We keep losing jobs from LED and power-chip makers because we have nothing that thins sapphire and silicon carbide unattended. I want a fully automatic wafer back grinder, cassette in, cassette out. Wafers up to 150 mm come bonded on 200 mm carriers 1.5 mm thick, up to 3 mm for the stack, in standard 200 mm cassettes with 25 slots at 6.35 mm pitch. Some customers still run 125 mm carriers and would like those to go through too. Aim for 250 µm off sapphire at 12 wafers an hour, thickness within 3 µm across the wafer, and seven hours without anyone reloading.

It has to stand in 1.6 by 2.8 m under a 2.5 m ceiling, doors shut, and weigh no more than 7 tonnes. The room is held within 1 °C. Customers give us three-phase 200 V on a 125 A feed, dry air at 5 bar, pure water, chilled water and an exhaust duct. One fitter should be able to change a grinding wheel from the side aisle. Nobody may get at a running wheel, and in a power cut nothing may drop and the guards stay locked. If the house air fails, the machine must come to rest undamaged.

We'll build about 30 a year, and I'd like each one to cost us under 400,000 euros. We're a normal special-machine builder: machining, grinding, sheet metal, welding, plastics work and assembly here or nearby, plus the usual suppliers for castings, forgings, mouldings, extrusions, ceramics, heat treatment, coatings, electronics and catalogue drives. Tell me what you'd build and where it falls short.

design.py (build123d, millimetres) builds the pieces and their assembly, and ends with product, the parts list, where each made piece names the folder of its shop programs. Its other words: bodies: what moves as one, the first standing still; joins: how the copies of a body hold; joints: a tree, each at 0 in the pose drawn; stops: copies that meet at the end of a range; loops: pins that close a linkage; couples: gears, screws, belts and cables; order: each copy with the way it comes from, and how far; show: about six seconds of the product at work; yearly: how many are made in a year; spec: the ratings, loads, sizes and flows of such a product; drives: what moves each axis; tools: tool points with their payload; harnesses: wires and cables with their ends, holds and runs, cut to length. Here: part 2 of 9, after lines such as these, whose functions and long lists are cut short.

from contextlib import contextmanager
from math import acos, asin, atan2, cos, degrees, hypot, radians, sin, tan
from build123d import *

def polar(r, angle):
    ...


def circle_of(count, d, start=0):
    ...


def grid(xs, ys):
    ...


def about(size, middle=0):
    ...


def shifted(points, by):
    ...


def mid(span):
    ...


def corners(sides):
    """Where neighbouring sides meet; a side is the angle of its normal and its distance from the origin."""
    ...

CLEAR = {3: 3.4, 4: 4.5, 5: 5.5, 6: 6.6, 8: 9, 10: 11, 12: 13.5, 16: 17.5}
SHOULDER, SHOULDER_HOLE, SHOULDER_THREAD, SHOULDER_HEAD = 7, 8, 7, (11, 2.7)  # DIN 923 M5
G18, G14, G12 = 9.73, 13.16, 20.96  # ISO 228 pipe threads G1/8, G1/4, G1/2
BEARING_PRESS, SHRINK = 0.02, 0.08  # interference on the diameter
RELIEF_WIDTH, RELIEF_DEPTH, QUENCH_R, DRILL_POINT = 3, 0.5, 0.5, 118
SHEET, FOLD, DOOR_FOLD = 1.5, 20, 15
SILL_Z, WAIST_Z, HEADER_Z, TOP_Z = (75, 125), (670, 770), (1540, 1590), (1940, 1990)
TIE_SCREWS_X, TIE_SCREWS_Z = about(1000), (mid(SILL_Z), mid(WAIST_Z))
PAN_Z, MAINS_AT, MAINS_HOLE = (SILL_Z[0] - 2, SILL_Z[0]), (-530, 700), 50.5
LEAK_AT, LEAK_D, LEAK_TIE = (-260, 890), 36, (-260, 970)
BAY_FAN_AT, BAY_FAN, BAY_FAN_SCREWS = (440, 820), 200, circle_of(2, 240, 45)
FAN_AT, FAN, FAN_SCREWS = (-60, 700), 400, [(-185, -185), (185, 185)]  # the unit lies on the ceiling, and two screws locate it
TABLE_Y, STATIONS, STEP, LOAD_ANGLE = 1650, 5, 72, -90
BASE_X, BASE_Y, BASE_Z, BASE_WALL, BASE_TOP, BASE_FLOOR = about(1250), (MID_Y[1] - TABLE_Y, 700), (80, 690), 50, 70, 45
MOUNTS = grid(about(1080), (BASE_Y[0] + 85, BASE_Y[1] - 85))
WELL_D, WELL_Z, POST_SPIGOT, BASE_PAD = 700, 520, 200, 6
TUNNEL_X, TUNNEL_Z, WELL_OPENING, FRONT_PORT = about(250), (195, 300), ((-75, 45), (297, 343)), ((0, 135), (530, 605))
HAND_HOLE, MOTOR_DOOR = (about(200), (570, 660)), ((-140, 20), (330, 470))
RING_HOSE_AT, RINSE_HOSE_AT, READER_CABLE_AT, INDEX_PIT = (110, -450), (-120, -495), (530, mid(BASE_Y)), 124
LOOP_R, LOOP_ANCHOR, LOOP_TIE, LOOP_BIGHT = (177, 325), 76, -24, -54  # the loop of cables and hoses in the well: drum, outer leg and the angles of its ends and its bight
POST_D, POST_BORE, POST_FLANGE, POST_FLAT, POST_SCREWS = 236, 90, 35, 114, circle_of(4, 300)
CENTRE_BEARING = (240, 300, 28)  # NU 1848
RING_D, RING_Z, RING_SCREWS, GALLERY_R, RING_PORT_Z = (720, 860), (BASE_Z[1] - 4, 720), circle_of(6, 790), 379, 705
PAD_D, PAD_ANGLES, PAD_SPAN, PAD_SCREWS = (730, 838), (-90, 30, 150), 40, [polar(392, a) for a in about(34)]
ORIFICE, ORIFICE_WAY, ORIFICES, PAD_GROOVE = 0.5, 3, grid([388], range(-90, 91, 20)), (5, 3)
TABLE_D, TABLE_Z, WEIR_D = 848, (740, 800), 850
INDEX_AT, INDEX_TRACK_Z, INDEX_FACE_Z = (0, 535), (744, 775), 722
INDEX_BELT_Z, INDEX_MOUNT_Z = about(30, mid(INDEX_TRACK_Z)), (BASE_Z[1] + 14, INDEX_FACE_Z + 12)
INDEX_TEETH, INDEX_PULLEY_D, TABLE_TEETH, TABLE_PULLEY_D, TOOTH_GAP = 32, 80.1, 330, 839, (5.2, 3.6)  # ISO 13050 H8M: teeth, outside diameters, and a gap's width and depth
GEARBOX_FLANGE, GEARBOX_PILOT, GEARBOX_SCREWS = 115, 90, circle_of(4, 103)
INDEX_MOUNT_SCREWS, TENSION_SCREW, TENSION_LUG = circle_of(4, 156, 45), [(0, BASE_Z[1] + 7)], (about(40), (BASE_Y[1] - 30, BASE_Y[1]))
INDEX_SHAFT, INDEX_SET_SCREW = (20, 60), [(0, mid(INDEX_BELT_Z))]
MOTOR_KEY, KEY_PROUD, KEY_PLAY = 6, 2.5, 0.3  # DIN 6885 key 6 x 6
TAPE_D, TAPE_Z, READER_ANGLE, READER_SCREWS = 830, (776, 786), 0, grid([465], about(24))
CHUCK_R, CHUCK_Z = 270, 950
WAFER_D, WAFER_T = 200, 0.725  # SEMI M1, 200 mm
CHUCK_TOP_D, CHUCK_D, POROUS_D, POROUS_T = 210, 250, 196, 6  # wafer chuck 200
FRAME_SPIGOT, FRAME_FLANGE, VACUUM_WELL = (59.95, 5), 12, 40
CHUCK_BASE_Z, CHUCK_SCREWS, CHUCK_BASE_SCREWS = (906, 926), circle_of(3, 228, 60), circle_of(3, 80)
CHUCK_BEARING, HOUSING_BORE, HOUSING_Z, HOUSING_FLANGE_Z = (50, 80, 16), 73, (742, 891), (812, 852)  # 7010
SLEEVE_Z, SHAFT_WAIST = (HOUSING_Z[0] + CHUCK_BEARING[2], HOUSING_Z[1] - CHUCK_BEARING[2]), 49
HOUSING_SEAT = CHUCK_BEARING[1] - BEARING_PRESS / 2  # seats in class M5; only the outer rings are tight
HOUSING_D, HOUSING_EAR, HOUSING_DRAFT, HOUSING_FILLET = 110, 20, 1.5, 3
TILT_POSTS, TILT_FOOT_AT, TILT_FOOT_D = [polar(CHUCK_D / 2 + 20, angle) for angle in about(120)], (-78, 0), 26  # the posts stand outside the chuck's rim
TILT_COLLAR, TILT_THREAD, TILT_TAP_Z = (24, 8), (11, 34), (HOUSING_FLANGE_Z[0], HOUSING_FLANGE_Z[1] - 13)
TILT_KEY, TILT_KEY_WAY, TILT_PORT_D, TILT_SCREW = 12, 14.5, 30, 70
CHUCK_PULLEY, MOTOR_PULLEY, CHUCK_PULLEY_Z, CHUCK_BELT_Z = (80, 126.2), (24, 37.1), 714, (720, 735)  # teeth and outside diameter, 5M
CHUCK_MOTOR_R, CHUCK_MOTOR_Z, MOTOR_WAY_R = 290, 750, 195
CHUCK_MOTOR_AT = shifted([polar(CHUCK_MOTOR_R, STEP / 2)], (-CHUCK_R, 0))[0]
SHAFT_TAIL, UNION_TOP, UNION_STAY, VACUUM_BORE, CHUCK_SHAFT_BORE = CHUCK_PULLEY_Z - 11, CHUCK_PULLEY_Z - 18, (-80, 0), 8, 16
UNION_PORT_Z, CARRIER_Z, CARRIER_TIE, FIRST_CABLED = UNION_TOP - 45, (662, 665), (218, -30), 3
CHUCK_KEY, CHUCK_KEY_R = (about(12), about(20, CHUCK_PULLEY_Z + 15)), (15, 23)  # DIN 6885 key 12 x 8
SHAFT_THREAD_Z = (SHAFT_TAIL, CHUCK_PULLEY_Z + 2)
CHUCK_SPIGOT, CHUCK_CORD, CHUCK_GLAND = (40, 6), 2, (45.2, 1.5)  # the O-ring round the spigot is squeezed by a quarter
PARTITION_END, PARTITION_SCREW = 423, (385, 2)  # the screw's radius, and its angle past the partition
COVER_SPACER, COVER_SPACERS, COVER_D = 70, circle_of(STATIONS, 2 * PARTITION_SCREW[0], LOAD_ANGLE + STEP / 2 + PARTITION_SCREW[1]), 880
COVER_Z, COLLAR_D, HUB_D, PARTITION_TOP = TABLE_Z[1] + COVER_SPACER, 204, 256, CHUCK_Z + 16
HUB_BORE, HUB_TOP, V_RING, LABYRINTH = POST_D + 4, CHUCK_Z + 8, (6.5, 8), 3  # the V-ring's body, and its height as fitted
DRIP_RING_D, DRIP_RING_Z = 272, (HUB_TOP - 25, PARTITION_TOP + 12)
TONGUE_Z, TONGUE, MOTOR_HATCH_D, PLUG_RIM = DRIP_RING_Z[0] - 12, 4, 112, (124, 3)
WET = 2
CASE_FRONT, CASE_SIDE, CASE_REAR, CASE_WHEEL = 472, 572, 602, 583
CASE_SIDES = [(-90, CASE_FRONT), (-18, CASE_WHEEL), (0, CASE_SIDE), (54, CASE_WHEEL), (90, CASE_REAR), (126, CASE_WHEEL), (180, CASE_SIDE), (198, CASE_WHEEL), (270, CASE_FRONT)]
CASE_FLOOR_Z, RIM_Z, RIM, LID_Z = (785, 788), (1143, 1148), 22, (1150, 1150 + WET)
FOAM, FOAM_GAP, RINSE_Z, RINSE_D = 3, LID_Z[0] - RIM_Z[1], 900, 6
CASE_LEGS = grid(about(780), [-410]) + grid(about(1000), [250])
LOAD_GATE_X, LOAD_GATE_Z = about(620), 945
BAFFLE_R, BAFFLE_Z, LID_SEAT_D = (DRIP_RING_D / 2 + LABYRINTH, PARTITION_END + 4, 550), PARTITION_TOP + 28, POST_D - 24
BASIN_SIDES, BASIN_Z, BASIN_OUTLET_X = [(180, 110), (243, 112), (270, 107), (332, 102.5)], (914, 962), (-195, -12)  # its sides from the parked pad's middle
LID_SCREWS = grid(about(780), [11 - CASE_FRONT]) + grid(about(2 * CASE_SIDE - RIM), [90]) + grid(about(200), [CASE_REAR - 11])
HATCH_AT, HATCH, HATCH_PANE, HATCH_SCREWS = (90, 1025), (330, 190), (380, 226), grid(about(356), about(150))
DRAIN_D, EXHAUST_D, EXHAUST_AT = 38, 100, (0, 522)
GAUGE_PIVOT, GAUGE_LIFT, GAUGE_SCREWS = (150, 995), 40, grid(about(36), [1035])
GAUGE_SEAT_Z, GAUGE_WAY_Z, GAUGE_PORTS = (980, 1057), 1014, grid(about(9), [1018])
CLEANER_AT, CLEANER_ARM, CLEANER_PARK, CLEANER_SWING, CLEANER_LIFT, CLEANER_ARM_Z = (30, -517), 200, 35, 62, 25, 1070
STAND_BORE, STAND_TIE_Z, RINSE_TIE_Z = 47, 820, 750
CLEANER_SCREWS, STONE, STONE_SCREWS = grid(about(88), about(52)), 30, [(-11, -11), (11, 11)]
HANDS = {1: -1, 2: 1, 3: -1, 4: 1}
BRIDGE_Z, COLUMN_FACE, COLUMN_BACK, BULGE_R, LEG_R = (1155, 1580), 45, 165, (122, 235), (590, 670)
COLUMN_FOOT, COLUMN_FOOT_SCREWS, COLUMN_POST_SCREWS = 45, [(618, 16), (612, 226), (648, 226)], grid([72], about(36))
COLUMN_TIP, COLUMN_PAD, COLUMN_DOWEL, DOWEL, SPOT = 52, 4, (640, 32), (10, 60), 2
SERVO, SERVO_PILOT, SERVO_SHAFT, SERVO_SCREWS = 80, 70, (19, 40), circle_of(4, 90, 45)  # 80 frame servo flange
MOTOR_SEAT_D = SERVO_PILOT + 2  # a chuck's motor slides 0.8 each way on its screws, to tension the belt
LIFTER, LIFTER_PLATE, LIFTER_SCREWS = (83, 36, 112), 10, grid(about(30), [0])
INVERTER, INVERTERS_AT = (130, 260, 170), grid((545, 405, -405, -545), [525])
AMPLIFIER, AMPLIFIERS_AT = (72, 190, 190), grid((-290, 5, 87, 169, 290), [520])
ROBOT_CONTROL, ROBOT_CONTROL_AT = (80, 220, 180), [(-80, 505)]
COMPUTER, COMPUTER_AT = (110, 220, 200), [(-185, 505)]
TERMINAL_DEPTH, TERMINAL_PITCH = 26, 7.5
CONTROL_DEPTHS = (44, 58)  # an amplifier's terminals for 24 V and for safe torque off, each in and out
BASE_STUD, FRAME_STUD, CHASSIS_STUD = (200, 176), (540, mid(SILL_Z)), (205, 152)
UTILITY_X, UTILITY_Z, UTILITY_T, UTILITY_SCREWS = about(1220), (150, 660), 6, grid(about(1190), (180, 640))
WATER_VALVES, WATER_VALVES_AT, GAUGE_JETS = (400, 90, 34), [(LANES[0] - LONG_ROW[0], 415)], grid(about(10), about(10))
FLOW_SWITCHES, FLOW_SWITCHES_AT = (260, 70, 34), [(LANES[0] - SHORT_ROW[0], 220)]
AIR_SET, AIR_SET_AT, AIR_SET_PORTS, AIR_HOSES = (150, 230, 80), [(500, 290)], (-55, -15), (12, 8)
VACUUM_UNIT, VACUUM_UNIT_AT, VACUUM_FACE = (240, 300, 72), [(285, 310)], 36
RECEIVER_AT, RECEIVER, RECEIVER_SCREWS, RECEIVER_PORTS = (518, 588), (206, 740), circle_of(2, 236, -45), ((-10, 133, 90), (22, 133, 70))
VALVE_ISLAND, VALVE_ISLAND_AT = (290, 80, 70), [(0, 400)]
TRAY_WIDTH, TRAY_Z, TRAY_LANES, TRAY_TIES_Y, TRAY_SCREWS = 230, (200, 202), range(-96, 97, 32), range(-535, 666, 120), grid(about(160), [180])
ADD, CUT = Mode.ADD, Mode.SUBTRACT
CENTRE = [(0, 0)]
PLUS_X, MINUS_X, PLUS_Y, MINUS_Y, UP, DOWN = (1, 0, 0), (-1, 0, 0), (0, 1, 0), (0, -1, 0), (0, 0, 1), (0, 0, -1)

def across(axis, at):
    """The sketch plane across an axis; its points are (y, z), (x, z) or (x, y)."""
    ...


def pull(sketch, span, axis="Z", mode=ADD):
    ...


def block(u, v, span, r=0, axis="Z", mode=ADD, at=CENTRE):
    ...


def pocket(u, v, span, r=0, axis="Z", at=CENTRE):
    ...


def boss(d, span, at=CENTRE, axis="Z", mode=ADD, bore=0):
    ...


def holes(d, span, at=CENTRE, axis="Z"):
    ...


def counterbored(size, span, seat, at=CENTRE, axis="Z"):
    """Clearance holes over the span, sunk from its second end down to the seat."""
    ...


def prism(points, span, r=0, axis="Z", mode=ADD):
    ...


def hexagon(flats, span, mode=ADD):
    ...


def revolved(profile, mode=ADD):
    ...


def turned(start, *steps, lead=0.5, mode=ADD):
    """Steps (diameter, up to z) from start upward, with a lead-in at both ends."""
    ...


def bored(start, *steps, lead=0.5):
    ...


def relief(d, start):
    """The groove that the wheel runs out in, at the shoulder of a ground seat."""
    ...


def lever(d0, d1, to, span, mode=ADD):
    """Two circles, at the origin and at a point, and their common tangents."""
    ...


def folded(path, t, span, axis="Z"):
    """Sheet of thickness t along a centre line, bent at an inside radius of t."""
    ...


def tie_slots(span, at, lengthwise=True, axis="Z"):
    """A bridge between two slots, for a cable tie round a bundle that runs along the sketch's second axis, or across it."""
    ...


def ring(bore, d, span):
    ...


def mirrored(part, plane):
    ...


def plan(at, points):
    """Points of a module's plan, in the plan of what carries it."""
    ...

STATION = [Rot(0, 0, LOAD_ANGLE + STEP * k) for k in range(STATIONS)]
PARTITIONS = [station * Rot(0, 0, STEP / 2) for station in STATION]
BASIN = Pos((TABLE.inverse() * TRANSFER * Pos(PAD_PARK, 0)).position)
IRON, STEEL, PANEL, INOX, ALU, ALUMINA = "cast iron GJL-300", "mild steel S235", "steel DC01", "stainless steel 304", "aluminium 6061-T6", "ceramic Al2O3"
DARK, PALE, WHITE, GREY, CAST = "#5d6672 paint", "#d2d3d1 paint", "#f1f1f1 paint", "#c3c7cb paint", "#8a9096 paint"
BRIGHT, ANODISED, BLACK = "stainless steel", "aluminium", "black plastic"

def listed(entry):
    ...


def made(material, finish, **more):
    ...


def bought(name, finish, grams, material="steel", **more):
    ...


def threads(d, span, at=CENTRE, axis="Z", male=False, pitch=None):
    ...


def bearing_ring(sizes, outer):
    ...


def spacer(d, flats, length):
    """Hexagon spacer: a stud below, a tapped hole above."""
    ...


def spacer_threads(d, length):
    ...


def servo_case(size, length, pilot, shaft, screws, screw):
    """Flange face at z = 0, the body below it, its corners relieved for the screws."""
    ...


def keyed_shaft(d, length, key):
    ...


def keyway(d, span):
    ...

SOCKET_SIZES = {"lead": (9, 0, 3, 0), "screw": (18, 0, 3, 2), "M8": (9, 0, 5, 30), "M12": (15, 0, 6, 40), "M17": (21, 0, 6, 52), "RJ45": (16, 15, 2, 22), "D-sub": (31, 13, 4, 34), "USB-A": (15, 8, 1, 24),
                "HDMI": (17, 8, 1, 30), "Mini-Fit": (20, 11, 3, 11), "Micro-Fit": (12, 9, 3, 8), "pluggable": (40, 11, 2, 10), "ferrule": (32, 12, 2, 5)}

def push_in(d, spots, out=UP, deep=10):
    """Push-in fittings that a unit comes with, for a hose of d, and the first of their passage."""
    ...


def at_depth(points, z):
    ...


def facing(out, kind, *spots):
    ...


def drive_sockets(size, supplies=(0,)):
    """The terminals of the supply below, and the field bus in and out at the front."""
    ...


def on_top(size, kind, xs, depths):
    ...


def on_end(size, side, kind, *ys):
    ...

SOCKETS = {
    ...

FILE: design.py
    "Chuck motor case": facing((*polar(-1, -STEP / 2), 0), "screw", (*polar(-0.4 * SERVO, -STEP / 2), -100)),
    "Index motor case": facing(DOWN, "lead", (0, 0, -250)),
    "Index reader": facing(PLUS_X, "M12 8", (READER_SCREWS[0][0] - 14, 0, TAPE_Z[0] - 15)),
    "Gauge head": facing(MINUS_X, "M8 4", (POST_FLAT, 0, GAUGE_WAY_Z - 5)),
    "Lift slider": facing(MINUS_Y, "lead", (-90, -27, 29)),
    "Spinner motor case": facing(PLUS_X, "lead", (30, 0, -60)),
    "Stepper case": facing(MINUS_X, "lead", (-21, 0, 45)),
    "Spindle inverter": drive_sockets(INVERTER, (0, 40)) + facing(PLUS_Y, "ferrule", (0, INVERTER[1] / 2 - 85, INVERTER[2] - 15)),
    "Servo amplifier": drive_sockets(AMPLIFIER, about(34)) + on_top(AMPLIFIER, "Mini-Fit 2x4", [-14], (100, 130, 160)) + on_top(AMPLIFIER, "D-sub 9", [17], (110, 150))
    + facing(MINUS_Y, "ferrule", *((x, 15 - AMPLIFIER[1] / 2, z) for z, x in grid(CONTROL_DEPTHS, about(34)))),
    "Robot controller": drive_sockets(ROBOT_CONTROL) + on_top(ROBOT_CONTROL, "Micro-Fit 2x4", [-20], (100, 140)) + on_top(ROBOT_CONTROL, "Micro-Fit 2x2", [20], (100, 140)),
    "Computer": drive_sockets(COMPUTER, about(50)) + facing(UP, "HDMI", (-30, -75, COMPUTER[2])) + facing(UP, "USB-A", *at_depth(grid([-30], (-55, -35)), COMPUTER[2])),
    "Safety relay": facing(MINUS_Y, "pluggable 3.81 10", *((x, -50, z) for x, z in grid(about(44), (TERMINAL_DEPTH, 60)))),
    "Valve island": facing(UP, "M12 4", *at_depth(grid((101, 120), [22]), VALVE_ISLAND[2] / 2)) + on_end(VALVE_ISLAND, -1, "M8 4", -32, -16, 24)
    + facing(PLUS_Y, "M8 4", (CLEANER_AT[0] - 2, VALVE_ISLAND[1] / 2, 24)),
    "Pad cylinder": facing(MINUS_X, "lead", (-LIFTER[0] / 2, 0, LIFTER[2] - 12)),
    "Ring cylinder": facing(MINUS_Y, "lead", (0, -13, -20)),
    "Stone cylinder": facing(MINUS_Y, "lead", (0, -18, -25)),
    "Leak sensor": facing(PLUS_Y, "lead", (0, LEAK_D / 2, 6)),
    "Vacuum unit": facing(MINUS_X, "M12 4", *at_depth(grid([-VACUUM_UNIT[0] / 2], (60, 90)), 20)) + facing(PLUS_Y, "M12 4", (90, VACUUM_UNIT[1] / 2 - 18, 24)),
    "Water valves": on_end(WATER_VALVES, 1, "M12 4", -22) + on_end(WATER_VALVES, -1, "M12 4", -22),
    "Flow switches": on_end(FLOW_SWITCHES, -1, "M12 4", 20) + on_end(FLOW_SWITCHES, 1, "M8 4", 20),
    "Air set": facing(PLUS_Y, "lead", (AIR_SET_PORTS[1], 60, 55)),
    "Filter fan": facing(MINUS_X, "M12 4", (-FAN / 2, -150, 60)),
    "Bay fan": facing(MINUS_Y, "lead", (0, 2 - BAY_FAN / 2, 20)),
    "Door interlock": facing(MINUS_Y, "lead", (22, -18, -12)),
    "Door catch": facing(DOWN, "M8 4", (0, 0, -FOLD)),
    "Cassette sensor": facing(DOWN, "lead", (0, 0, -30)),
    "Stop switch": facing(DOWN, "lead", (0, 0, -45)),
    "Buzzer": facing(DOWN, "lead", (0, 0, -22)),
    "Power switch": facing(DOWN, "lead", (0, 0, -30)),
    "Usb socket": facing(DOWN, "lead", (0, 0, -22)),
    "Tower body": facing(DOWN, "M12 4", (0, 0, TOP_Z[0] - 12)),
    "Monitor": [(kind, (x, -115, -48), DOWN) for kind, x in (("Micro-Fit 2x1", -90), ("HDMI", -55), ("USB-A", -20))],
}
SOCKETS["Transfer slider"] = SOCKETS["Lift slider"]


def socket_plane(spot, out):
    return Plane(spot, UP if out[0] else PLUS_X, out)


def sockets(piece):
    for kind, spot, out in SOCKETS[piece]:
        wide, deep, high, _ = SOCKET_SIZES[kind.split()[0]]
        with BuildSketch(socket_plane(spot, out).offset(-1)) as sketch:
            RectangleRounded(wide, deep, 1) if deep else Circle(wide / 2)
        extrude(sketch.sketch, high + 1)


def with_sockets(piece, body):
    with BuildPart() as p:
        add(body)
        sockets(piece)
    return p.part


GLAND_SEAL = (17, 21)


@bought("cable gland M20 x 1.5, nickel-plated brass, with screen contact", "nickel", 35, "brass", threads=threads(20, (0, -8), male=True, pitch=1.5))
def make_cable_gland():
    with BuildPart() as p:
        turned(-8, (20, 0), (22, 24), lead=1)
        hexagon(24, (0, 7))
        bored(-8, (16, GLAND_SEAL[0]), (13.9, GLAND_SEAL[1]), (17, 24), lead=0)
    return p.part


@bought("clip-in cable gland 50, for a cable of 27 to 35", BLACK, 70, "PA6")
def make_mains_gland():
    r, sheet = MAINS_HOLE / 2, PAN_Z[0] - PAN_Z[1]
    with BuildPart() as p:
        revolved([(15.75, -10), (r - 1, -10), (r + 0.5, sheet), (r - 0.2, sheet), (r - 0.2, 0), (30, 0), (30, 6), (27, 6), (27, 30), (15.75, 34)])
        for sides in ((about(2), about(60)), (about(60), about(2))):
            pocket(*sides, (-10, 0))
    return p.part


STUD_SEAT = 5


@bought("screw-in earth stud M6, brass, with its nut and toothed washers", "brass", 14, "brass", threads=threads(6, (0, -8), male=True))
def make_earth_stud():
    with BuildPart() as p:
        turned(-8, (6, 16))
        hexagon(11, (0, STUD_SEAT))
        hexagon(10, (STUD_SEAT + 1.5, 12))
    return p.part


# ---------------------------------------------------------------- base and turntable


def on_columns(points):
    return [q for k, hand in HANDS.items() for q in plan(STATION[k], [(u, hand * v) for u, v in points])]


def base_casting(stock=0):
    """Nine cells between ribs, and the well; stock stands on the faces that are machined."""
    cell = [(span[1] - span[0] - 4 * BASE_WALL) / 3 for span in (BASE_X, BASE_Y)]
    xs, ys = ([mid(span) + k * (size + BASE_WALL) for k in (-1, 0, 1)] for span, size in zip((BASE_X, BASE_Y), cell))
    (bottom, top), (front, rear) = BASE_Z, BASE_Y
    with BuildPart() as p:
        block(BASE_X, (front + BASE_PAD, rear - BASE_PAD), (bottom + BASE_PAD, top + stock), 12)
        pocket(about(cell[0]), about(cell[1]), (bottom + BASE_FLOOR, top - BASE_TOP), 40, at=grid(xs, ys))
        holes(200, (bottom, bottom + BASE_FLOOR), grid(xs, ys))  # core holes
        holes(140, BASE_X, grid(ys, [320]), "X")  # core holes, which also take the lifting bars
        boss(WELL_D + 2 * BASE_WALL, (WELL_Z - BASE_TOP, top))
        boss(130, (bottom - stock, bottom + 90), MOUNTS)
        block(about(100), (front - stock, front + 40), (top - 20, top + 55), at=grid(TIE_SCREWS_X, [0]))
        block(TENSION_LUG[0], (TENSION_LUG[1][0], rear + stock), about(40, top))
        block(about(50), about(36), (front - stock, front + 20), 6, "Y", at=grid(TIE_SCREWS_X, [TIE_SCREWS_Z[0] + 4]) + shifted(TRAY_SCREWS, (0, -4)) + [BASE_STUD] + screws_of(VALVE_ISLAND, VALVE_ISLAND_AT))
        block(about(30), about(40), (rear - 20, rear + stock), 6, "Y", at=UTILITY_SCREWS)
        bored(WELL_Z - BASE_TOP, (POST_BORE, WELL_Z + stock), (WELL_D - 2 * stock, top + stock), lead=0)
        holes(INDEX_PIT, (top - BASE_TOP, top + stock), [INDEX_AT])
        pocket(TUNNEL_X, TUNNEL_Z, BASE_Y, 10, "Y")  # ways for hoses and cables
        pocket(*FRONT_PORT, (front, front + BASE_WALL), 20, "Y")
        pocket(*HAND_HOLE, (BASE_X[0], -LOOP_R[1]), 20, "X")  # the table brings each chuck's belt and union to it
        pocket(*MOTOR_DOOR, (rear - BASE_WALL, rear), 20, "Y")  # the index motor is let down into its cell, and comes out here
        pocket(*WELL_OPENING, (WELL_Z - BASE_TOP, WELL_Z + stock), 22, at=[(0, 0), tuple(-sum(span) for span in WELL_OPENING)])
    return p.part


@made(IRON, CAST)
def make_base():
    (bottom, top), (front, rear) = BASE_Z, BASE_Y
    with BuildPart() as p:
        add(base_casting())
        bored(WELL_Z - 10, (POST_SPIGOT, RING_Z[0]), (RING_D[1], top), lead=0)
        holes(30, (top - BASE_TOP, top), [RING_HOSE_AT, RINSE_HOSE_AT, READER_CABLE_AT])
        holes(STAND_BORE, (mid(FRONT_PORT[1]), top), [CLEANER_AT])  # the cleaner's hose and cable rise clear of its edge
        holes(24, (bottom, bottom + 70), MOUNTS)
        holes(16, (WELL_Z - 36, WELL_Z), POST_SCREWS)
        holes(5, (WELL_Z - 14, WELL_Z), [polar(LOOP_R[1], LOOP_ANCHOR)])
        holes(16, (top - 36, top), on_columns(COLUMN_FOOT_SCREWS))
        holes(DOWEL[0], (top - 20, top), on_columns([COLUMN_DOWEL]))
        holes(10, (top - 28, top), RING_SCREWS + CASE_LEGS + shifted(RECEIVER_SCREWS, RECEIVER_AT))
        holes(8, (top - 22, top), shifted(INDEX_MOUNT_SCREWS, INDEX_AT))
        holes(6, (top - 18, top), shifted(CLEANER_SCREWS, CLEANER_AT) + plan(Rot(0, 0, READER_ANGLE), READER_SCREWS))
        holes(10, (front, front + 28), grid(TIE_SCREWS_X, TIE_SCREWS_Z), "Y")
        holes(5, (front, front + 14), TRAY_SCREWS + screws_of(VALVE_ISLAND, VALVE_ISLAND_AT), "Y")
        holes(6, (front, front + 14), [BASE_STUD], "Y")
        holes(6, (rear - 16, rear), UTILITY_SCREWS, "Y")
        holes(CLEAR[8], TENSION_LUG[1], TENSION_SCREW, "Y")
    return p.part


@listed({"bought": f"ISO2338 {DOWEL[0]}x{DOWEL[1]}"})
def make_column_dowel():
    with BuildPart() as p:
        turned(0, DOWEL, lead=1)
    return p.part


@bought("machine levelling mount 160, M24, 25 kN", "zinc steel", 5200, threads=threads(24, (BASE_Z[0], BASE_Z[0] + 55), male=True))
def make_base_mount():
    with BuildPart() as p:
        revolved([(0, 0), (80, 0), (80, 25), (40, 45), (12, 45), (12, BASE_Z[0] + 55), (0, BASE_Z[0] + 55)])
        hexagon(36, (BASE_Z[0] - 20, BASE_Z[0]))
    return p.part


@made(IRON, CAST)
def make_centre_post():
    top = BRIDGE_Z[0]
    with BuildPart() as p:
        turned(WELL_Z - 8, (POST_SPIGOT - 0.05, WELL_Z), (340, WELL_Z + POST_FLANGE), (256, TABLE_Z[1] - CENTRE_BEARING[2]), (CENTRE_BEARING[0] + 2 * BEARING_PRESS, TABLE_Z[1] + 2),
               (POST_D, LID_Z[0]), (LID_SEAT_D, top),  # the case's lid lies on this shoulder
               (2 * COLUMN_TIP - 0.05, top + 8), lead=1)  # the columns' tips lie against the upper spigot
        relief(CENTRE_BEARING[0], TABLE_Z[1] - CENTRE_BEARING[2])
        holes(POST_BORE, (WELL_Z - 8, top + 8))
        holes(CLEAR[16], (WELL_Z, WELL_Z + POST_FLANGE), POST_SCREWS)
        for k in HANDS:
            holes(12, (top - 28, top), plan(STATION[k], COLUMN_POST_SCREWS))
            with Locations(STATION[k] * across("X", POST_FLAT).location):  # seat of a gauge, its screws, and the way of its cable and hoses
                with Locations((0, mid(GAUGE_SEAT_Z), 5)):
                    Box(70, GAUGE_SEAT_Z[1] - GAUGE_SEAT_Z[0], 10, mode=CUT)
                with Locations(*GAUGE_SCREWS):
                    Hole(2.5, 14)
                with Locations((0, GAUGE_WAY_Z)):
                    Hole(11, 80)
    return p.part


# Its inner ring has no ribs, so the table rises and settles freely; the two fits leave 0.04 to 0.1 of its radial play
CENTRE_BEARING_NAME = "cylindrical roller bearing NU 1848, 240 x 300 x 28"


@bought(CENTRE_BEARING_NAME, "steel", 2000)
def make_centre_bearing_inner():
    return bearing_ring(CENTRE_BEARING, False)


@bought(CENTRE_BEARING_NAME, "steel", 2500)
def make_centre_bearing_outer():
    return bearing_ring(CENTRE_BEARING, True)


@made(IRON, CAST)
def make_table_ring():
    low, top = RING_Z
    with BuildPart() as p:
        turned(low, (RING_D[1] - 0.1, top), lead=1)
        bored(low, (RING_D[0], top), lead=1)
        boss(2 * GALLERY_R + 6, (low, low + 4), bore=2 * GALLERY_R - 6, mode=CUT)  # air gallery, closed by the base and its bed of sealant
        holes(4, RING_Z, [polar(GALLERY_R, a) for a in PAD_ANGLES])
        holes(4, (-RING_D[1] / 2, -GALLERY_R), [(0, RING_PORT_Z)], "Y")
        holes(G18, (-RING_D[1] / 2, 12 - RING_D[1] / 2), [(0, RING_PORT_Z)], "Y")
        counterbored(10, RING_Z, top - 15, RING_SCREWS)
        holes(8, (top - 22, top), [q for a in PAD_ANGLES for q in plan(Rot(0, 0, a), PAD_SCREWS)])
    return p.part


PAD_GROOVES = [(ORIFICES[0], ORIFICES[-1]), ((GALLERY_R, 0), (ORIFICES[0][0], 0))]


@made("bronze CuSn12", "bronze")
def make_air_pad():
    """Floats the table while it steps. Its orifices open straight into the film, with no pocket in which the air could hammer."""
    low, top, (wide, deep) = RING_Z[1], TABLE_Z[0], PAD_GROOVE
    with BuildPart() as p:
        boss(PAD_D[1], (low, top), bore=PAD_D[0])
        prism([(0, 0), *(polar(500, a) for a in about(PAD_SPAN))], (low, top), mode=Mode.INTERSECT)
        counterbored(8, (low, top), top - 10, PAD_SCREWS)
        with BuildSketch(across("Z", low)):  # the feed, closed by the ring and its bed of sealant
            for start, end in PAD_GROOVES:
                SlotCenterPoint((Vector(start) + Vector(end)) / 2, end, wide)
        extrude(amount=deep, mode=CUT)
        holes(ORIFICE_WAY, (low, top - 2), ORIFICES)
        holes(ORIFICE, (low, top), ORIFICES)
    return p.part


@made(IRON, CAST)
def make_turntable():
    low, top = TABLE_Z
    chucks = [s * Pos(CHUCK_R, 0) for s in STATION]

    def each(points):
        return [q for chuck in chucks for q in plan(chuck, points)]

    with BuildPart() as p:
        turned(low, (TABLE_D, INDEX_TRACK_Z[0]), (TABLE_PULLEY_D, INDEX_TRACK_Z[1]), (TAPE_D, top), lead=1)  # a flange under the belt, and the tape set back above it
        bored(low, (286, top - CENTRE_BEARING[2]), (CENTRE_BEARING[1] - 2 * BEARING_PRESS, top))
        holes(116, TABLE_Z, each(CENTRE))
        holes(116, (CHUCK_MOTOR_Z, top), each([CHUCK_MOTOR_AT]))
        holes(MOTOR_SEAT_D, TABLE_Z, each([CHUCK_MOTOR_AT]))
        holes(5, TABLE_Z, each(shifted(SERVO_SCREWS, CHUCK_MOTOR_AT)))
        holes(24, TABLE_Z, circle_of(STATIONS, 2 * MOTOR_WAY_R, LOAD_ANGLE + STEP / 2))  # the motors' cables
        holes(10, (top - 26, top), each([TILT_FOOT_AT, *TILT_POSTS]))
        holes(6, (top - 14, top), COVER_SPACERS)
        holes(6, (low, low + 14), each([UNION_STAY]))
        holes(12, (top - 26, top), circle_of(STATIONS, 770, LOAD_ANGLE))  # for eye bolts
        with BuildSketch(across("Z", INDEX_TRACK_Z[0])) as gaps:  # the teeth's tips are only deburred
            with PolarLocations(TABLE_PULLEY_D / 2, TABLE_TEETH):
                SlotOverall(2 * TOOTH_GAP[1], TOOTH_GAP[0])
        pull(gaps, INDEX_TRACK_Z, mode=CUT)
    return p.part


@bought("magnetic encoder tape 10 wide, self-adhesive", "black rubber", 90)
def make_encoder_tape():
    return ring(TAPE_D, TAPE_D + 2, TAPE_Z)


@bought("magnetic encoder read head on its stand, 5 V 0.5 W", BLACK, 220, "aluminium")
def make_index_reader():
    x, low, top, nose = READER_SCREWS[0][0], BASE_Z[1], CASE_FLOOR_Z[0] - 1, TAPE_D / 2 + 1.8
    with BuildPart() as p:
        prism([(x - 28, low), (x + 10, low), (x + 10, low + 6), (x - 14, low + 6), (x - 14, top), (nose, top), (nose, top - 6), (x - 28, top - 6)], about(40), axis="Y")
        holes(CLEAR[6], (low, low + 6), READER_SCREWS)
        sockets("Index reader")
    return p.part


@made(STEEL, "blackened steel")
def make_index_mount():
    """Its bore passes the pulley, so that motor and pulley come out downward as one."""
    low, (foot, top), d = BASE_Z[1], INDEX_MOUNT_Z, 184
    with BuildPart() as p:
        turned(low, (d, foot), (134, top))
        bored(low, (GEARBOX_FLANGE + 3, INDEX_FACE_Z), (GEARBOX_PILOT + 0.1, top))
        holes(CLEAR[6], (INDEX_FACE_Z, top), GEARBOX_SCREWS)
        pocket(about(9), about(15), (low, foot), 4.4, at=INDEX_MOUNT_SCREWS)  # slots, along which a screw draws the belt tight
        holes(8, (d / 2 - 26, d / 2), TENSION_SCREW, "Y")
    return p.part


INDEX_MOTOR = "single-cable AC servo motor 200 V 750 W with brake and planetary gearbox 10:1, output shaft with key"


@bought(INDEX_MOTOR, "black paint", 6200, threads=threads(6, (0, -12), GEARBOX_SCREWS))
def make_index_motor_case():
    with BuildPart() as p:
        block(about(SERVO), about(SERVO), (-250, -100), 12)
        turned(-100, (90, -14), (GEARBOX_FLANGE, 0), (GEARBOX_PILOT, 3))
        holes(20.1, (-40, 3))
        holes(6, (-12, 0), GEARBOX_SCREWS)
        sockets("Index motor case")
    return p.part


@bought(INDEX_MOTOR, "steel", 240)
def make_index_motor_shaft():
    return keyed_shaft(*INDEX_SHAFT, 36)


@bought("timing pulley 32-8M-30 with two flanges, bore 20 with keyway", ANODISED, 430, "aluminium", threads=threads(6, (-36, -10), INDEX_SET_SCREW, "Y"))
def make_index_pulley():
    low, top = INDEX_TRACK_Z
    span = (low - 2.5, top + 2.5)
    with BuildPart() as p:
        turned(span[0], (INDEX_PULLEY_D + 8, low), (40, top), (INDEX_PULLEY_D + 8, span[1]))
        toothed((INDEX_TEETH, INDEX_PULLEY_D), INDEX_TRACK_Z, 8)
        bored(span[0], (INDEX_SHAFT[0], span[1]))
        keyway(INDEX_SHAFT[0], span)
        holes(6, (-INDEX_PULLEY_D, 0), INDEX_SET_SCREW, "Y")
    return p.part


@bought("timing belt 2800-8M-30, steel cords, with a pin joint", "black rubber", 540, "rubber PU")
def make_index_belt():
    """Meshes with the pulley and with the teeth of the table's rim: 2800 on the pitch line at 534.6 between centres. It is closed on the machine."""
    with BuildPart() as p:  # its teeth are left out
        lever(TABLE_PULLEY_D + 4, INDEX_PULLEY_D + 4, INDEX_AT, INDEX_BELT_Z)
        lever(TABLE_PULLEY_D, INDEX_PULLEY_D, INDEX_AT, INDEX_BELT_Z, CUT)
    return p.part


# ---------------------------------------------------------------- chuck


def housing_flange(low, face):
    """What stays as cast: the three-cornered flange, its fixed foot and the barrel below it."""
    under, slope = HOUSING_FLANGE_Z[0], tan(radians(HOUSING_DRAFT))
    with BuildSketch(across("Z", under)) as flange:
        Polygon(TILT_FOOT_AT, *TILT_POSTS, align=None)
        offset(amount=HOUSING_EAR)
    extrude(flange.sketch, face - under, taper=-HOUSING_DRAFT)
    with BuildSketch(across("Z", low[0])) as foot, Locations(TILT_FOOT_AT):
        Circle(TILT_FOOT_D / 2)
    extrude(foot.sketch, under - low[0], taper=-HOUSING_DRAFT)
    revolved([(0, low[1]), (HOUSING_D / 2 - slope * (under - low[1]), low[1]), (HOUSING_D / 2, under), (0, under)])
    fillet([edge for edge in edges().filter_by_position(Axis.Z, under - 0.01, under + 0.01) if edge.is_closed], HOUSING_FILLET)


@made(IRON, CAST, threads=threads(20, TILT_TAP_Z, TILT_POSTS, pitch=1))
def make_chuck_housing():
    """Stands on its fixed foot and on two tilt posts."""
    (low, top), seat = HOUSING_Z, HOUSING_SEAT
    with BuildPart() as p:
        housing_flange((TABLE_Z[1], low), HOUSING_FLANGE_Z[1])
        turned(HOUSING_FLANGE_Z[0], (HOUSING_D, top), lead=0)
        bored(low, (seat, SLEEVE_Z[0]), (HOUSING_BORE, SLEEVE_Z[1]), (seat, top))
        for start in (SLEEVE_Z[0] - RELIEF_WIDTH, SLEEVE_Z[1]):
            relief(seat, start)
        holes(20, TILT_TAP_Z, TILT_POSTS)
        holes(TILT_KEY_WAY, HOUSING_FLANGE_Z, TILT_POSTS)
        holes(CLEAR[10], (TABLE_Z[1], HOUSING_FLANGE_Z[1]), [TILT_FOOT_AT])
    return p.part


@made("bronze CuAl10", "bronze", threads=threads(20, TILT_THREAD, male=True, pitch=1))
def make_tilt_post():
    """A hollow jack screw, M20 x 1; the screw through it clamps flange, thread and post to the table. It is set from above at the load station, with chuck and cover in place:
    the cover's plug is lifted, the screw taken out, and a hexagon key put into the post. One degree of the key tilts the wafer's rim by 1.4 microns."""
    start, top = TILT_THREAD
    with BuildPart() as p:
        turned(0, (18.4, start), (20, top))
        boss(TILT_COLLAR[0], (0, TILT_COLLAR[1]))
        hexagon(TILT_KEY + 0.1, (0, top), CUT)
    return p.part


CHUCK_BEARING_NAME = "sealed angular contact spindle bearing 7010 AC P2, 50 x 80 x 16, matched back to back, light preload"


@bought(CHUCK_BEARING_NAME, "steel", 95)
def make_chuck_bearing_inner():
    return bearing_ring(CHUCK_BEARING, False)


@bought(CHUCK_BEARING_NAME, "steel", 170)
def make_chuck_bearing_outer():
    return bearing_ring(CHUCK_BEARING, True)


@made("stainless steel 303", BRIGHT)
def make_bearing_sleeve():
    """Ground to length for its housing and pair of bearings: it takes the locknut's force, and leaves the balls a light preload."""
    return ring(CHUCK_BEARING[0] + 0.1, 58, SLEEVE_Z)


@made("stainless steel 17-4PH", BRIGHT, threads=threads(40, SHAFT_THREAD_Z, male=True, pitch=1.5) + threads(16, (SHAFT_TAIL, SHAFT_TAIL + 18), pitch=1.5))
def make_chuck_shaft():
    top = CHUCK_BASE_Z[0]
    with BuildPart() as p:
        turned(SHAFT_TAIL, (40, HOUSING_Z[0] + 1), (CHUCK_BEARING[0], HOUSING_Z[1]), (58, HOUSING_Z[1] + 2), (100, top),
               (CHUCK_SPIGOT[0] - 0.03, top + CHUCK_SPIGOT[1]))
        boss(CHUCK_BEARING[0] + 1, (SLEEVE_Z[0] + 8, SLEEVE_Z[1] - 8), bore=SHAFT_WAIST, mode=CUT)  # relieved between two seats js4
        relief(CHUCK_BEARING[0], HOUSING_Z[1] - RELIEF_WIDTH)
        bored(SHAFT_TAIL, (16, SHAFT_TAIL + 18), (VACUUM_BORE, HOUSING_Z[0]), (CHUCK_SHAFT_BORE, top + CHUCK_SPIGOT[1]))
        holes(6, (HOUSING_Z[1] + 2, top), CHUCK_BASE_SCREWS)
        pocket(*CHUCK_KEY, CHUCK_KEY_R, 5.99, "X")
    return p.part


@bought("parallel key DIN 6885 A 12 x 8 x 20", "steel", 13)
def make_chuck_key():
    with BuildPart() as p:
        block(*CHUCK_KEY, CHUCK_KEY_R, 5.99, "X")
    return p.part


def toothed(pulley, span, pitch=5):
    teeth, d = pulley
    with BuildSketch(across("Z", span[0])) as sketch:
        Circle(d / 2)
        with PolarLocations(d / 2 - 0.12 * pitch, teeth):
            Circle(0.3 * pitch, mode=CUT)
    pull(sketch, span)


@bought("timing pulley 80-5M-15, bore 40 with keyway", ANODISED, 620, "aluminium")
def make_chuck_pulley():
    span = (CHUCK_PULLEY_Z, HOUSING_Z[0])
    with BuildPart() as p:
        toothed(CHUCK_PULLEY, (CHUCK_BELT_Z[0] - 2, CHUCK_BELT_Z[1] + 2))
        boss(58, span)
        holes(40, span)
        pocket((0, CHUCK_KEY_R[1] + KEY_PLAY), CHUCK_KEY[0], span)
    return p.part


@bought("timing pulley 24-5M-15, bore 19 with keyway", ANODISED, 50, "aluminium", threads=threads(5, (-17.5, -9.5), [(0, CHUCK_BELT_Z[0] - 6.5)], "Y"))
def make_motor_pulley():
    low, top = CHUCK_BELT_Z
    with BuildPart() as p:
        toothed(MOTOR_PULLEY, (low - 1, top + 2))
        turned(low - 11, (35, low - 2), (42, low - 0.5), lead=0)
        holes(SERVO_SHAFT[0], (low - 11, top + 2))
        keyway(SERVO_SHAFT[0], (low - 11, top + 2))
        holes(5, (-18, 0), [(0, low - 6.5)], "Y")
    return p.part


@bought("timing belt 620-5M-15", "black rubber", 40, "rubber CR")
def make_chuck_belt():
    with BuildPart() as p:  # its teeth are left out
        lever(CHUCK_PULLEY[1] + 3.4, MOTOR_PULLEY[1] + 3.4, CHUCK_MOTOR_AT, CHUCK_BELT_Z)
        lever(CHUCK_PULLEY[1], MOTOR_PULLEY[1], CHUCK_MOTOR_AT, CHUCK_BELT_Z, CUT)
    return p.part


def slotted_nut(bore, d, high):
    with BuildPart() as p:
        boss(d, (0, high), bore=bore)
        pocket(about(5), about(5), (0, high), at=circle_of(4, d))
    return p.part


@bought("self-locking bearing nut with friction ring, size KM8, M40 x 1.5", "steel", 85, threads=threads(40, (0, 9), pitch=1.5))
def make_chuck_locknut():
    return slotted_nut(40, 58, 9)


CHUCK_MOTOR = "single-cable AC servo motor 200 V 750 W, 80 frame, 2.39 N m"


@bought(CHUCK_MOTOR, "black paint", 2200)
def make_chuck_motor_case():
    return with_sockets("Chuck motor case", servo_case(SERVO, 112, SERVO_PILOT, SERVO_SHAFT[0], SERVO_SCREWS, 6))


@bought(CHUCK_MOTOR, "steel", 180)
def make_chuck_motor_shaft():
    return keyed_shaft(*SERVO_SHAFT, 25)


CHUCK_UNION = "rotary union on ball bearings for vacuum and water, rotor M16 x 1.5, push-in port 8, with torque arm"

@bought(CHUCK_UNION, BRIGHT, 340, "stainless steel")
def make_chuck_union():
    top, arm = UNION_TOP, TABLE_Z[0] - COVER_SPACER
    with BuildPart() as p:
        turned(top - 55, (40, top))
        lever(36, 16, UNION_STAY, (arm - 5, arm))
        bored(UNION_PORT_Z - 4, (VACUUM_BORE, top - 21.05), (20.1, top), lead=0)
        push_in(8, [(0, -20, UNION_PORT_Z)], MINUS_Y, 20)
        holes(CLEAR[6], (arm - 5, arm), [UNION_STAY])
    return p.part


@bought(CHUCK_UNION, BRIGHT, 70, "stainless steel", threads=threads(16, (SHAFT_TAIL, SHAFT_TAIL + 13), male=True, pitch=1.5))
def make_chuck_union_rotor():
    with BuildPart() as p:
        turned(UNION_TOP - 21, (20, SHAFT_TAIL), (16, SHAFT_TAIL + 13))
        hexagon(22, (UNION_TOP + 1, SHAFT_TAIL))
        holes(VACUUM_BORE, (UNION_TOP - 21, SHAFT_TAIL + 13))
    return p.part


@bought("hexagon spacer M6 x 70, male-female, stainless", BRIGHT, 45, "stainless steel", threads=spacer_threads(6, COVER_SPACER))
def make_table_spacer():
    return spacer(6, 10, COVER_SPACER)


@made(INOX, BRIGHT)
def make_hose_carrier():
    """Hangs under the turntable, and leads hoses and cables round to the chucks."""
    r, angle = CARRIER_TIE
    with BuildPart() as p:
        boss(2 * r + 40, CARRIER_Z, bore=2 * LOOP_R[0] - 14)
        holes(CLEAR[6], CARRIER_Z, circle_of(STATIONS, 2 * (CHUCK_R + UNION_STAY[0]), LOAD_ANGLE))
        for d in about(30, 2 * r):
            holes(6, CARRIER_Z, circle_of(STATIONS, d, LOAD_ANGLE + angle))  # for cable ties
        with BuildSketch(across("Z", CARRIER_Z[0])) as way:  # the cables come up here
            with BuildLine(mode=Mode.PRIVATE) as arc:
                CenterArc((0, 0), LOOP_R[0] + 20, LOAD_ANGLE + STEP * FIRST_CABLED + angle - 38, 26)
            SlotArc(arc.line.edge(), 32)
        pull(way, CARRIER_Z, mode=CUT)
    return p.part


GLIDE_Z = (WELL_Z, WELL_Z + 3)
BUNDLE = 23
LOOP_Z = about(BUNDLE, GLIDE_Z[1] + 32)  # the cables below and the hoses above, strapped together into one upright band
# Ties on the drum, by angle, height and slope: the cables' first, the hoses', and two where the cables climb to the carrier
DRUM_TIES = [(LOOP_TIE + 8, LOOP_Z[0], 0), (LOOP_TIE, LOOP_Z[1], 0), (LOOP_TIE + 36, LOOP_Z[0], 0), (LOOP_TIE + 78, LOOP_Z[0] + 70, 37)]


@made("UHMW-PE", "white plastic")
def make_glide_ring():
    """The loop slides on it, and not on the iron of the well's floor."""
    with BuildPart() as p:
        boss(WELL_D - 2, GLIDE_Z, bore=2 * LOOP_R[0] + 6)
        holes(CLEAR[5], GLIDE_Z, [polar(LOOP_R[1], LOOP_ANCHOR)])
        for side in (-1, 1):
            pocket([side * x for x in WELL_OPENING[0]], (side * WELL_OPENING[1][0], side * WELL_D), GLIDE_Z, 22)
    return p.part


@made(INOX, BRIGHT)
def make_loop_drum():
    """The band of cables and hoses winds 212 degrees round it as the table steps, and so never meets itself."""
    with BuildPart() as p:
        boss(2 * LOOP_R[0], (WELL_Z + 4, CARRIER_Z[0]), bore=2 * (LOOP_R[0] - WET))
        for angle, z, slope in DRUM_TIES:
            with Locations(Rot(0, 0, angle) * across("X", LOOP_R[0]).location), Locations(*shifted(circle_of(2, 15, slope + 90), (0, z))):
                Hole(3, 2 * WET)
    return p.part


@made(INOX, BRIGHT)
def make_loop_anchor():
    """Holds the fixed end of the band upright."""
    x, levels = (BUNDLE + WET) / 2, [mid(LOOP_Z) + rise for rise in (-20, 0, 20)]
    with BuildPart() as p:
        folded([(-10, GLIDE_Z[1] + WET / 2), (x, GLIDE_Z[1] + WET / 2), (x, levels[-1] + 8)], WET, (-26, 10), "Y")
        holes(CLEAR[5], (GLIDE_Z[1], GLIDE_Z[1] + WET))
        holes(6, about(WET, x), grid([-16], levels), "X")  # for cable ties
    return p.part


@made(INOX, BRIGHT)
def make_chuck_base():
    low, top = CHUCK_BASE_Z
    with BuildPart() as p:
        turned(low - 14, (CHUCK_D, top))
        bored(low - 14, (CHUCK_D - 10, low), (CHUCK_GLAND[0], low + CHUCK_GLAND[1]), (CHUCK_SPIGOT[0], low + CHUCK_SPIGOT[1] + 1),
              (VACUUM_BORE, top - 6), (60, top))  # a drip skirt below, the chuck's seat above
        counterbored(6, (low, top), top - 7, CHUCK_BASE_SCREWS)
        holes(6, (top - 14, top), CHUCK_SCREWS)
    return p.part


@listed({"bought": f"ORING {CHUCK_SPIGOT[0]}x{CHUCK_CORD}", "material": "rubber EPDM"})
def make_chuck_seal():
    with BuildPart() as p:
        Torus((CHUCK_SPIGOT[0] + CHUCK_CORD) / 2, CHUCK_CORD / 2)
    return p.part


@made(ALUMINA, "#ece8d8 plastic")
def make_chuck_frame():
    """Spigot, faces and the plate's seat are ground after firing, and the screws' holes are drilled with diamond from the spigot."""
    low, seat = CHUCK_BASE_Z[1], CHUCK_Z - POROUS_T
    with BuildPart() as p:
        turned(low - FRAME_SPIGOT[1], (FRAME_SPIGOT[0], low), (CHUCK_D, low + FRAME_FLANGE), (CHUCK_TOP_D, CHUCK_Z))
        bored(low - FRAME_SPIGOT[1], (VACUUM_BORE, seat - 3), (VACUUM_WELL, seat), (POROUS_D, CHUCK_Z), lead=0)
        for d in (100, 170):  # vacuum grooves
            boss(d, (seat - 3, seat), bore=d - 16, mode=CUT)
        pocket(about(160), about(8), (seat - 3, seat))
        pocket(about(8), about(160), (seat - 3, seat))
        holes(CLEAR[6], (low, low + 12), CHUCK_SCREWS)
    return p.part


@made(ALUMINA, "#4a4d52 plastic")
def make_porous_plate():
    with BuildPart() as p:  # porous alumina; its cone of some microns is drawn flat
        boss(POROUS_D - 0.1, (CHUCK_Z - POROUS_T, CHUCK_Z))  # the vacuum passes open pores of 10 to 25 microns
    return p.part


@bought("wafer 200 mm", "#39404e paint", 53, "silicon", prop=True)
def make_wafer():
    with BuildPart() as p:
        boss(WAFER_D, (0, WAFER_T))
        prism(shifted(circle_of(4, 2), (WAFER_D / 2, 0)), (0, WAFER_T), mode=CUT)
    return p.part


# ---------------------------------------------------------------- table cover and water case


@made(INOX, BRIGHT)
def make_table_cover():
    span = (COVER_Z, COVER_Z + WET)
    with BuildPart() as p:
        boss(COVER_D, span, bore=HUB_BORE + 4)
        holes(COLLAR_D - 2 * WET, span, circle_of(STATIONS, 2 * CHUCK_R, LOAD_ANGLE))
        holes(MOTOR_HATCH_D, span, circle_of(STATIONS, 2 * CHUCK_MOTOR_R, LOAD_ANGLE + STEP / 2))
        holes(CLEAR[6], span, COVER_SPACERS)
        holes(TILT_PORT_D, span, [q for station in STATION for q in plan(station * Pos(CHUCK_R, 0), TILT_POSTS)])
    return p.part


TILT_PLUG_AT = plan((Rot(0, 0, STEP / 2) * Pos(CHUCK_MOTOR_R, 0)).inverse() * Pos(CHUCK_R, 0), TILT_POSTS)[1]


@made("rubber EPDM", "black rubber")
def make_motor_hatch():
    """A blind grommet, under which a chuck's belt is tensioned. Its two straps carry the plugs over the tilt posts, which lift out by themselves and can't be lost."""
    (rim, high), (x, y), face = PLUG_RIM, TILT_PLUG_AT, COVER_Z + WET
    plugs = grid([x], (y, -y))
    with BuildPart() as p:
        for at in plugs:
            lever(12, 12, at, (face, face + high))
        for hole, cap, spots in ((MOTOR_HATCH_D, rim, CENTRE), (TILT_PORT_D, TILT_PORT_D + 8, plugs)):
            boss(cap, (face, face + high), spots)
            boss(hole + 0.4, (COVER_Z - high, face), spots, bore=hole - 6)
            boss(hole + 1.4, (COVER_Z - high / 2, COVER_Z), spots, bore=hole - 6)
    return p.part


@made(INOX, BRIGHT)
def make_cover_skirt():
    return ring(COVER_D - 2 * WET, COVER_D, (COVER_Z - 35, COVER_Z))


@made(INOX, BRIGHT)
def make_cover_hub():
    """Its turned top is the V-ring's running face; the holes for the partitions' tongues are blind."""
    with BuildPart() as p:
        boss(HUB_D, (COVER_Z + WET, HUB_TOP), bore=HUB_BORE)
        with Locations(*(at * across("X", HUB_D / 2).location for at in PARTITIONS)), Locations((0, TONGUE_Z)):
            Hole(2.5, TONGUE + 0.5)
    return p.part


@bought("V-ring VL-250, for a shaft of 233 to 260", "black rubber", 45, "rubber NBR")
def make_hub_seal():
    """Stretched from its free bore of 225 onto the post, under the drip ring; its lip, 10.5 high when free, lies on the hub and keeps mist from the centre bearing."""
    r, (wide, high) = POST_D / 2 - 0.2, V_RING
    with BuildPart() as p:
        revolved([(r, high), (r, 3.5), (r + 8, -0.2), (r + 8.5, 0.8), (r + 3, 3.6), (r + wide, 3.6), (r + wide, high)])
    return p.part


@made(INOX, BRIGHT)
def make_chuck_collar():
    """With chuck and pulley off, the chuck's shaft is drawn up through it."""
    return ring(COLLAR_D - 2 * WET, COLLAR_D, (COVER_Z + WET, CHUCK_BASE_Z[0] - 4))


@made(INOX, BRIGHT)
def make_table_partition():
    """Stands above the plane of the cut, its edges polished round. Its tongue goes into the hub, and its foot under one of the cover's screws."""
    low, hub, end, (rim, high) = COVER_Z + WET, HUB_D / 2 + 0.2, PARTITION_END, PLUG_RIM
    arch = about(rim + 4, CHUCK_MOTOR_R)
    with BuildPart() as p:
        block((hub, arch[1]), about(WET), (low, PARTITION_TOP))
        block((hub - TONGUE, hub), about(WET), about(TONGUE, TONGUE_Z))
        pocket((hub, BAFFLE_R[0]), about(WET), (DRIP_RING_Z[0] - LABYRINTH, PARTITION_TOP))  # passes under the drip ring's skirt
        pocket(arch, about(WET), (low, low + high + 1.5))
        folded([(25, low + WET / 2), (0, low + WET / 2), (0, PARTITION_TOP)], WET, (arch[1], end), "X")
        holes(CLEAR[6], (low, low + WET), [polar(*PARTITION_SCREW)])
    return p.part


@made("PVC", "grey plastic")
def make_drip_ring():
    """Its skirt laps the cover's hub by 25 and ends below the plane of the cut, so that no spray has a straight way to the centre bearing."""
    (low, top), bore, rim = DRIP_RING_Z, POST_D / 2 + 0.2, DRIP_RING_D / 2
    skirt, roof = HUB_D / 2 + LABYRINTH, HUB_TOP + V_RING[1]
    with BuildPart() as p:
        revolved([(bore, roof), (skirt, roof), (skirt, low), (rim, low), (rim, top - 5), (bore + 3, top), (bore, top)])
    return p.part


def case_outline(inset=0):
    return corners([(angle, distance - inset) for angle, distance in CASE_SIDES])


@made(INOX, BRIGHT)
def make_case_floor():
    with BuildPart() as p:
        prism(case_outline(-3), CASE_FLOOR_Z, 6)
        holes(WEIR_D, CASE_FLOOR_Z)
        pocket(about(DRAIN_D), (CASE_REAR, CASE_REAR + 10), CASE_FLOOR_Z, 1)  # the drain's mouth
        holes(CLEAR[10], CASE_FLOOR_Z, CASE_LEGS)
    return p.part


@made(INOX, BRIGHT)
def make_case_weir():
    return ring(WEIR_D, WEIR_D + 2 * WET, (CASE_FLOOR_Z[1], COVER_Z - 10))


DRAIN_Z = CASE_FLOOR_Z[1] + DRAIN_D / 2 - 4  # its bore reaches below the floor's face, so that no slurry stands


def half_wall(span):
    path = case_outline(WET / 2)[:4]
    folded([(0, path[0][1]), *path, (0, path[-1][1])], WET, span)


@made(INOX, BRIGHT)
def make_right_case_wall():
    with BuildPart() as p:
        half_wall((CASE_FLOOR_Z[1], RIM_Z[0]))
        pocket(LOAD_GATE_X, (LOAD_GATE_Z, RIM_Z[1] + 20), about(10, -CASE_FRONT), 10, "Y")
        pocket(about(HATCH[0]), about(HATCH[1]), about(10, CASE_SIDE), 12, "X", [HATCH_AT])
        holes(SHOULDER_HOLE, about(10, CASE_SIDE), shifted(HATCH_SCREWS, HATCH_AT), "X")
        holes(DRAIN_D - 2 * WET, about(10, CASE_REAR), [(0, DRAIN_Z)], "Y")
    return p.part


@made(INOX, BRIGHT)
def make_left_case_wall():
    with BuildPart() as p:
        add(mirrored(make_right_case_wall(), Plane.YZ))
        holes(RINSE_D + 0.05, about(10, -CASE_FRONT), [(RINSE_HOSE_AT[0], RINSE_Z)], "Y")
        pocket(BASIN_OUTLET_X, (BASIN_Z[0], LOAD_GATE_Z + 10), about(10, -CASE_FRONT), 3, "Y")
    return p.part


def basin_outline(outset=0):
    wall = (90, -CASE_FRONT - BASIN.position.Y)
    return corners([wall, *((angle, distance + outset) for angle, distance in BASIN_SIDES), wall])


@made(INOX, BRIGHT)
def make_basin_floor():
    with BuildPart() as p:
        prism(basin_outline(WET / 2), (BASIN_Z[0] - WET, BASIN_Z[0]), 0.5)
    return p.part


@made(INOX, BRIGHT)
def make_basin_wall():
    """The transfer pad is lowered behind it to be rinsed, and the water runs back into the case."""
    *path, end = basin_outline()
    with BuildPart() as p:
        folded([*path, *shifted([polar(-0.6, BASIN_SIDES[-1][0] + 90)], end)], WET, BASIN_Z)
    return p.part


@made(INOX, BRIGHT)
def make_right_belt_guard():
    """Closes the gap between base and case, where the belts run."""
    low = BASE_Z[1] + 3
    with BuildPart() as p:
        half_wall((low, CASE_FLOOR_Z[0]))
        pocket(about(240), about(152, low), about(10, CASE_REAR), 6, "Y")  # behind the screwed rear panels: the index belt is joined and tensioned here
    return p.part


@made(INOX, BRIGHT)
def make_left_belt_guard():
    with BuildPart() as p:
        add(mirrored(make_right_belt_guard(), Plane.YZ))
        tie_slots(about(10, -CASE_FRONT), [(RINSE_HOSE_AT[0], RINSE_TIE_Z)], axis="Y")
    return p.part


def rim_strip(span, hole):
    with BuildPart() as p:
        prism(case_outline(), span, 4)
        prism(case_outline(RIM), span, 4, mode=CUT)
        pocket(LOAD_GATE_X, about(60, -CASE_FRONT), span)
        holes(hole, span, LID_SCREWS)
    return p.part


@made(INOX, BRIGHT)
def make_case_rim():
    return rim_strip(RIM_Z, 5)


@made("foam", "black rubber")
def make_lid_seal():
    return rim_strip((RIM_Z[1], RIM_Z[1] + FOAM), SHOULDER)  # closed-cell EPDM, squeezed by a third
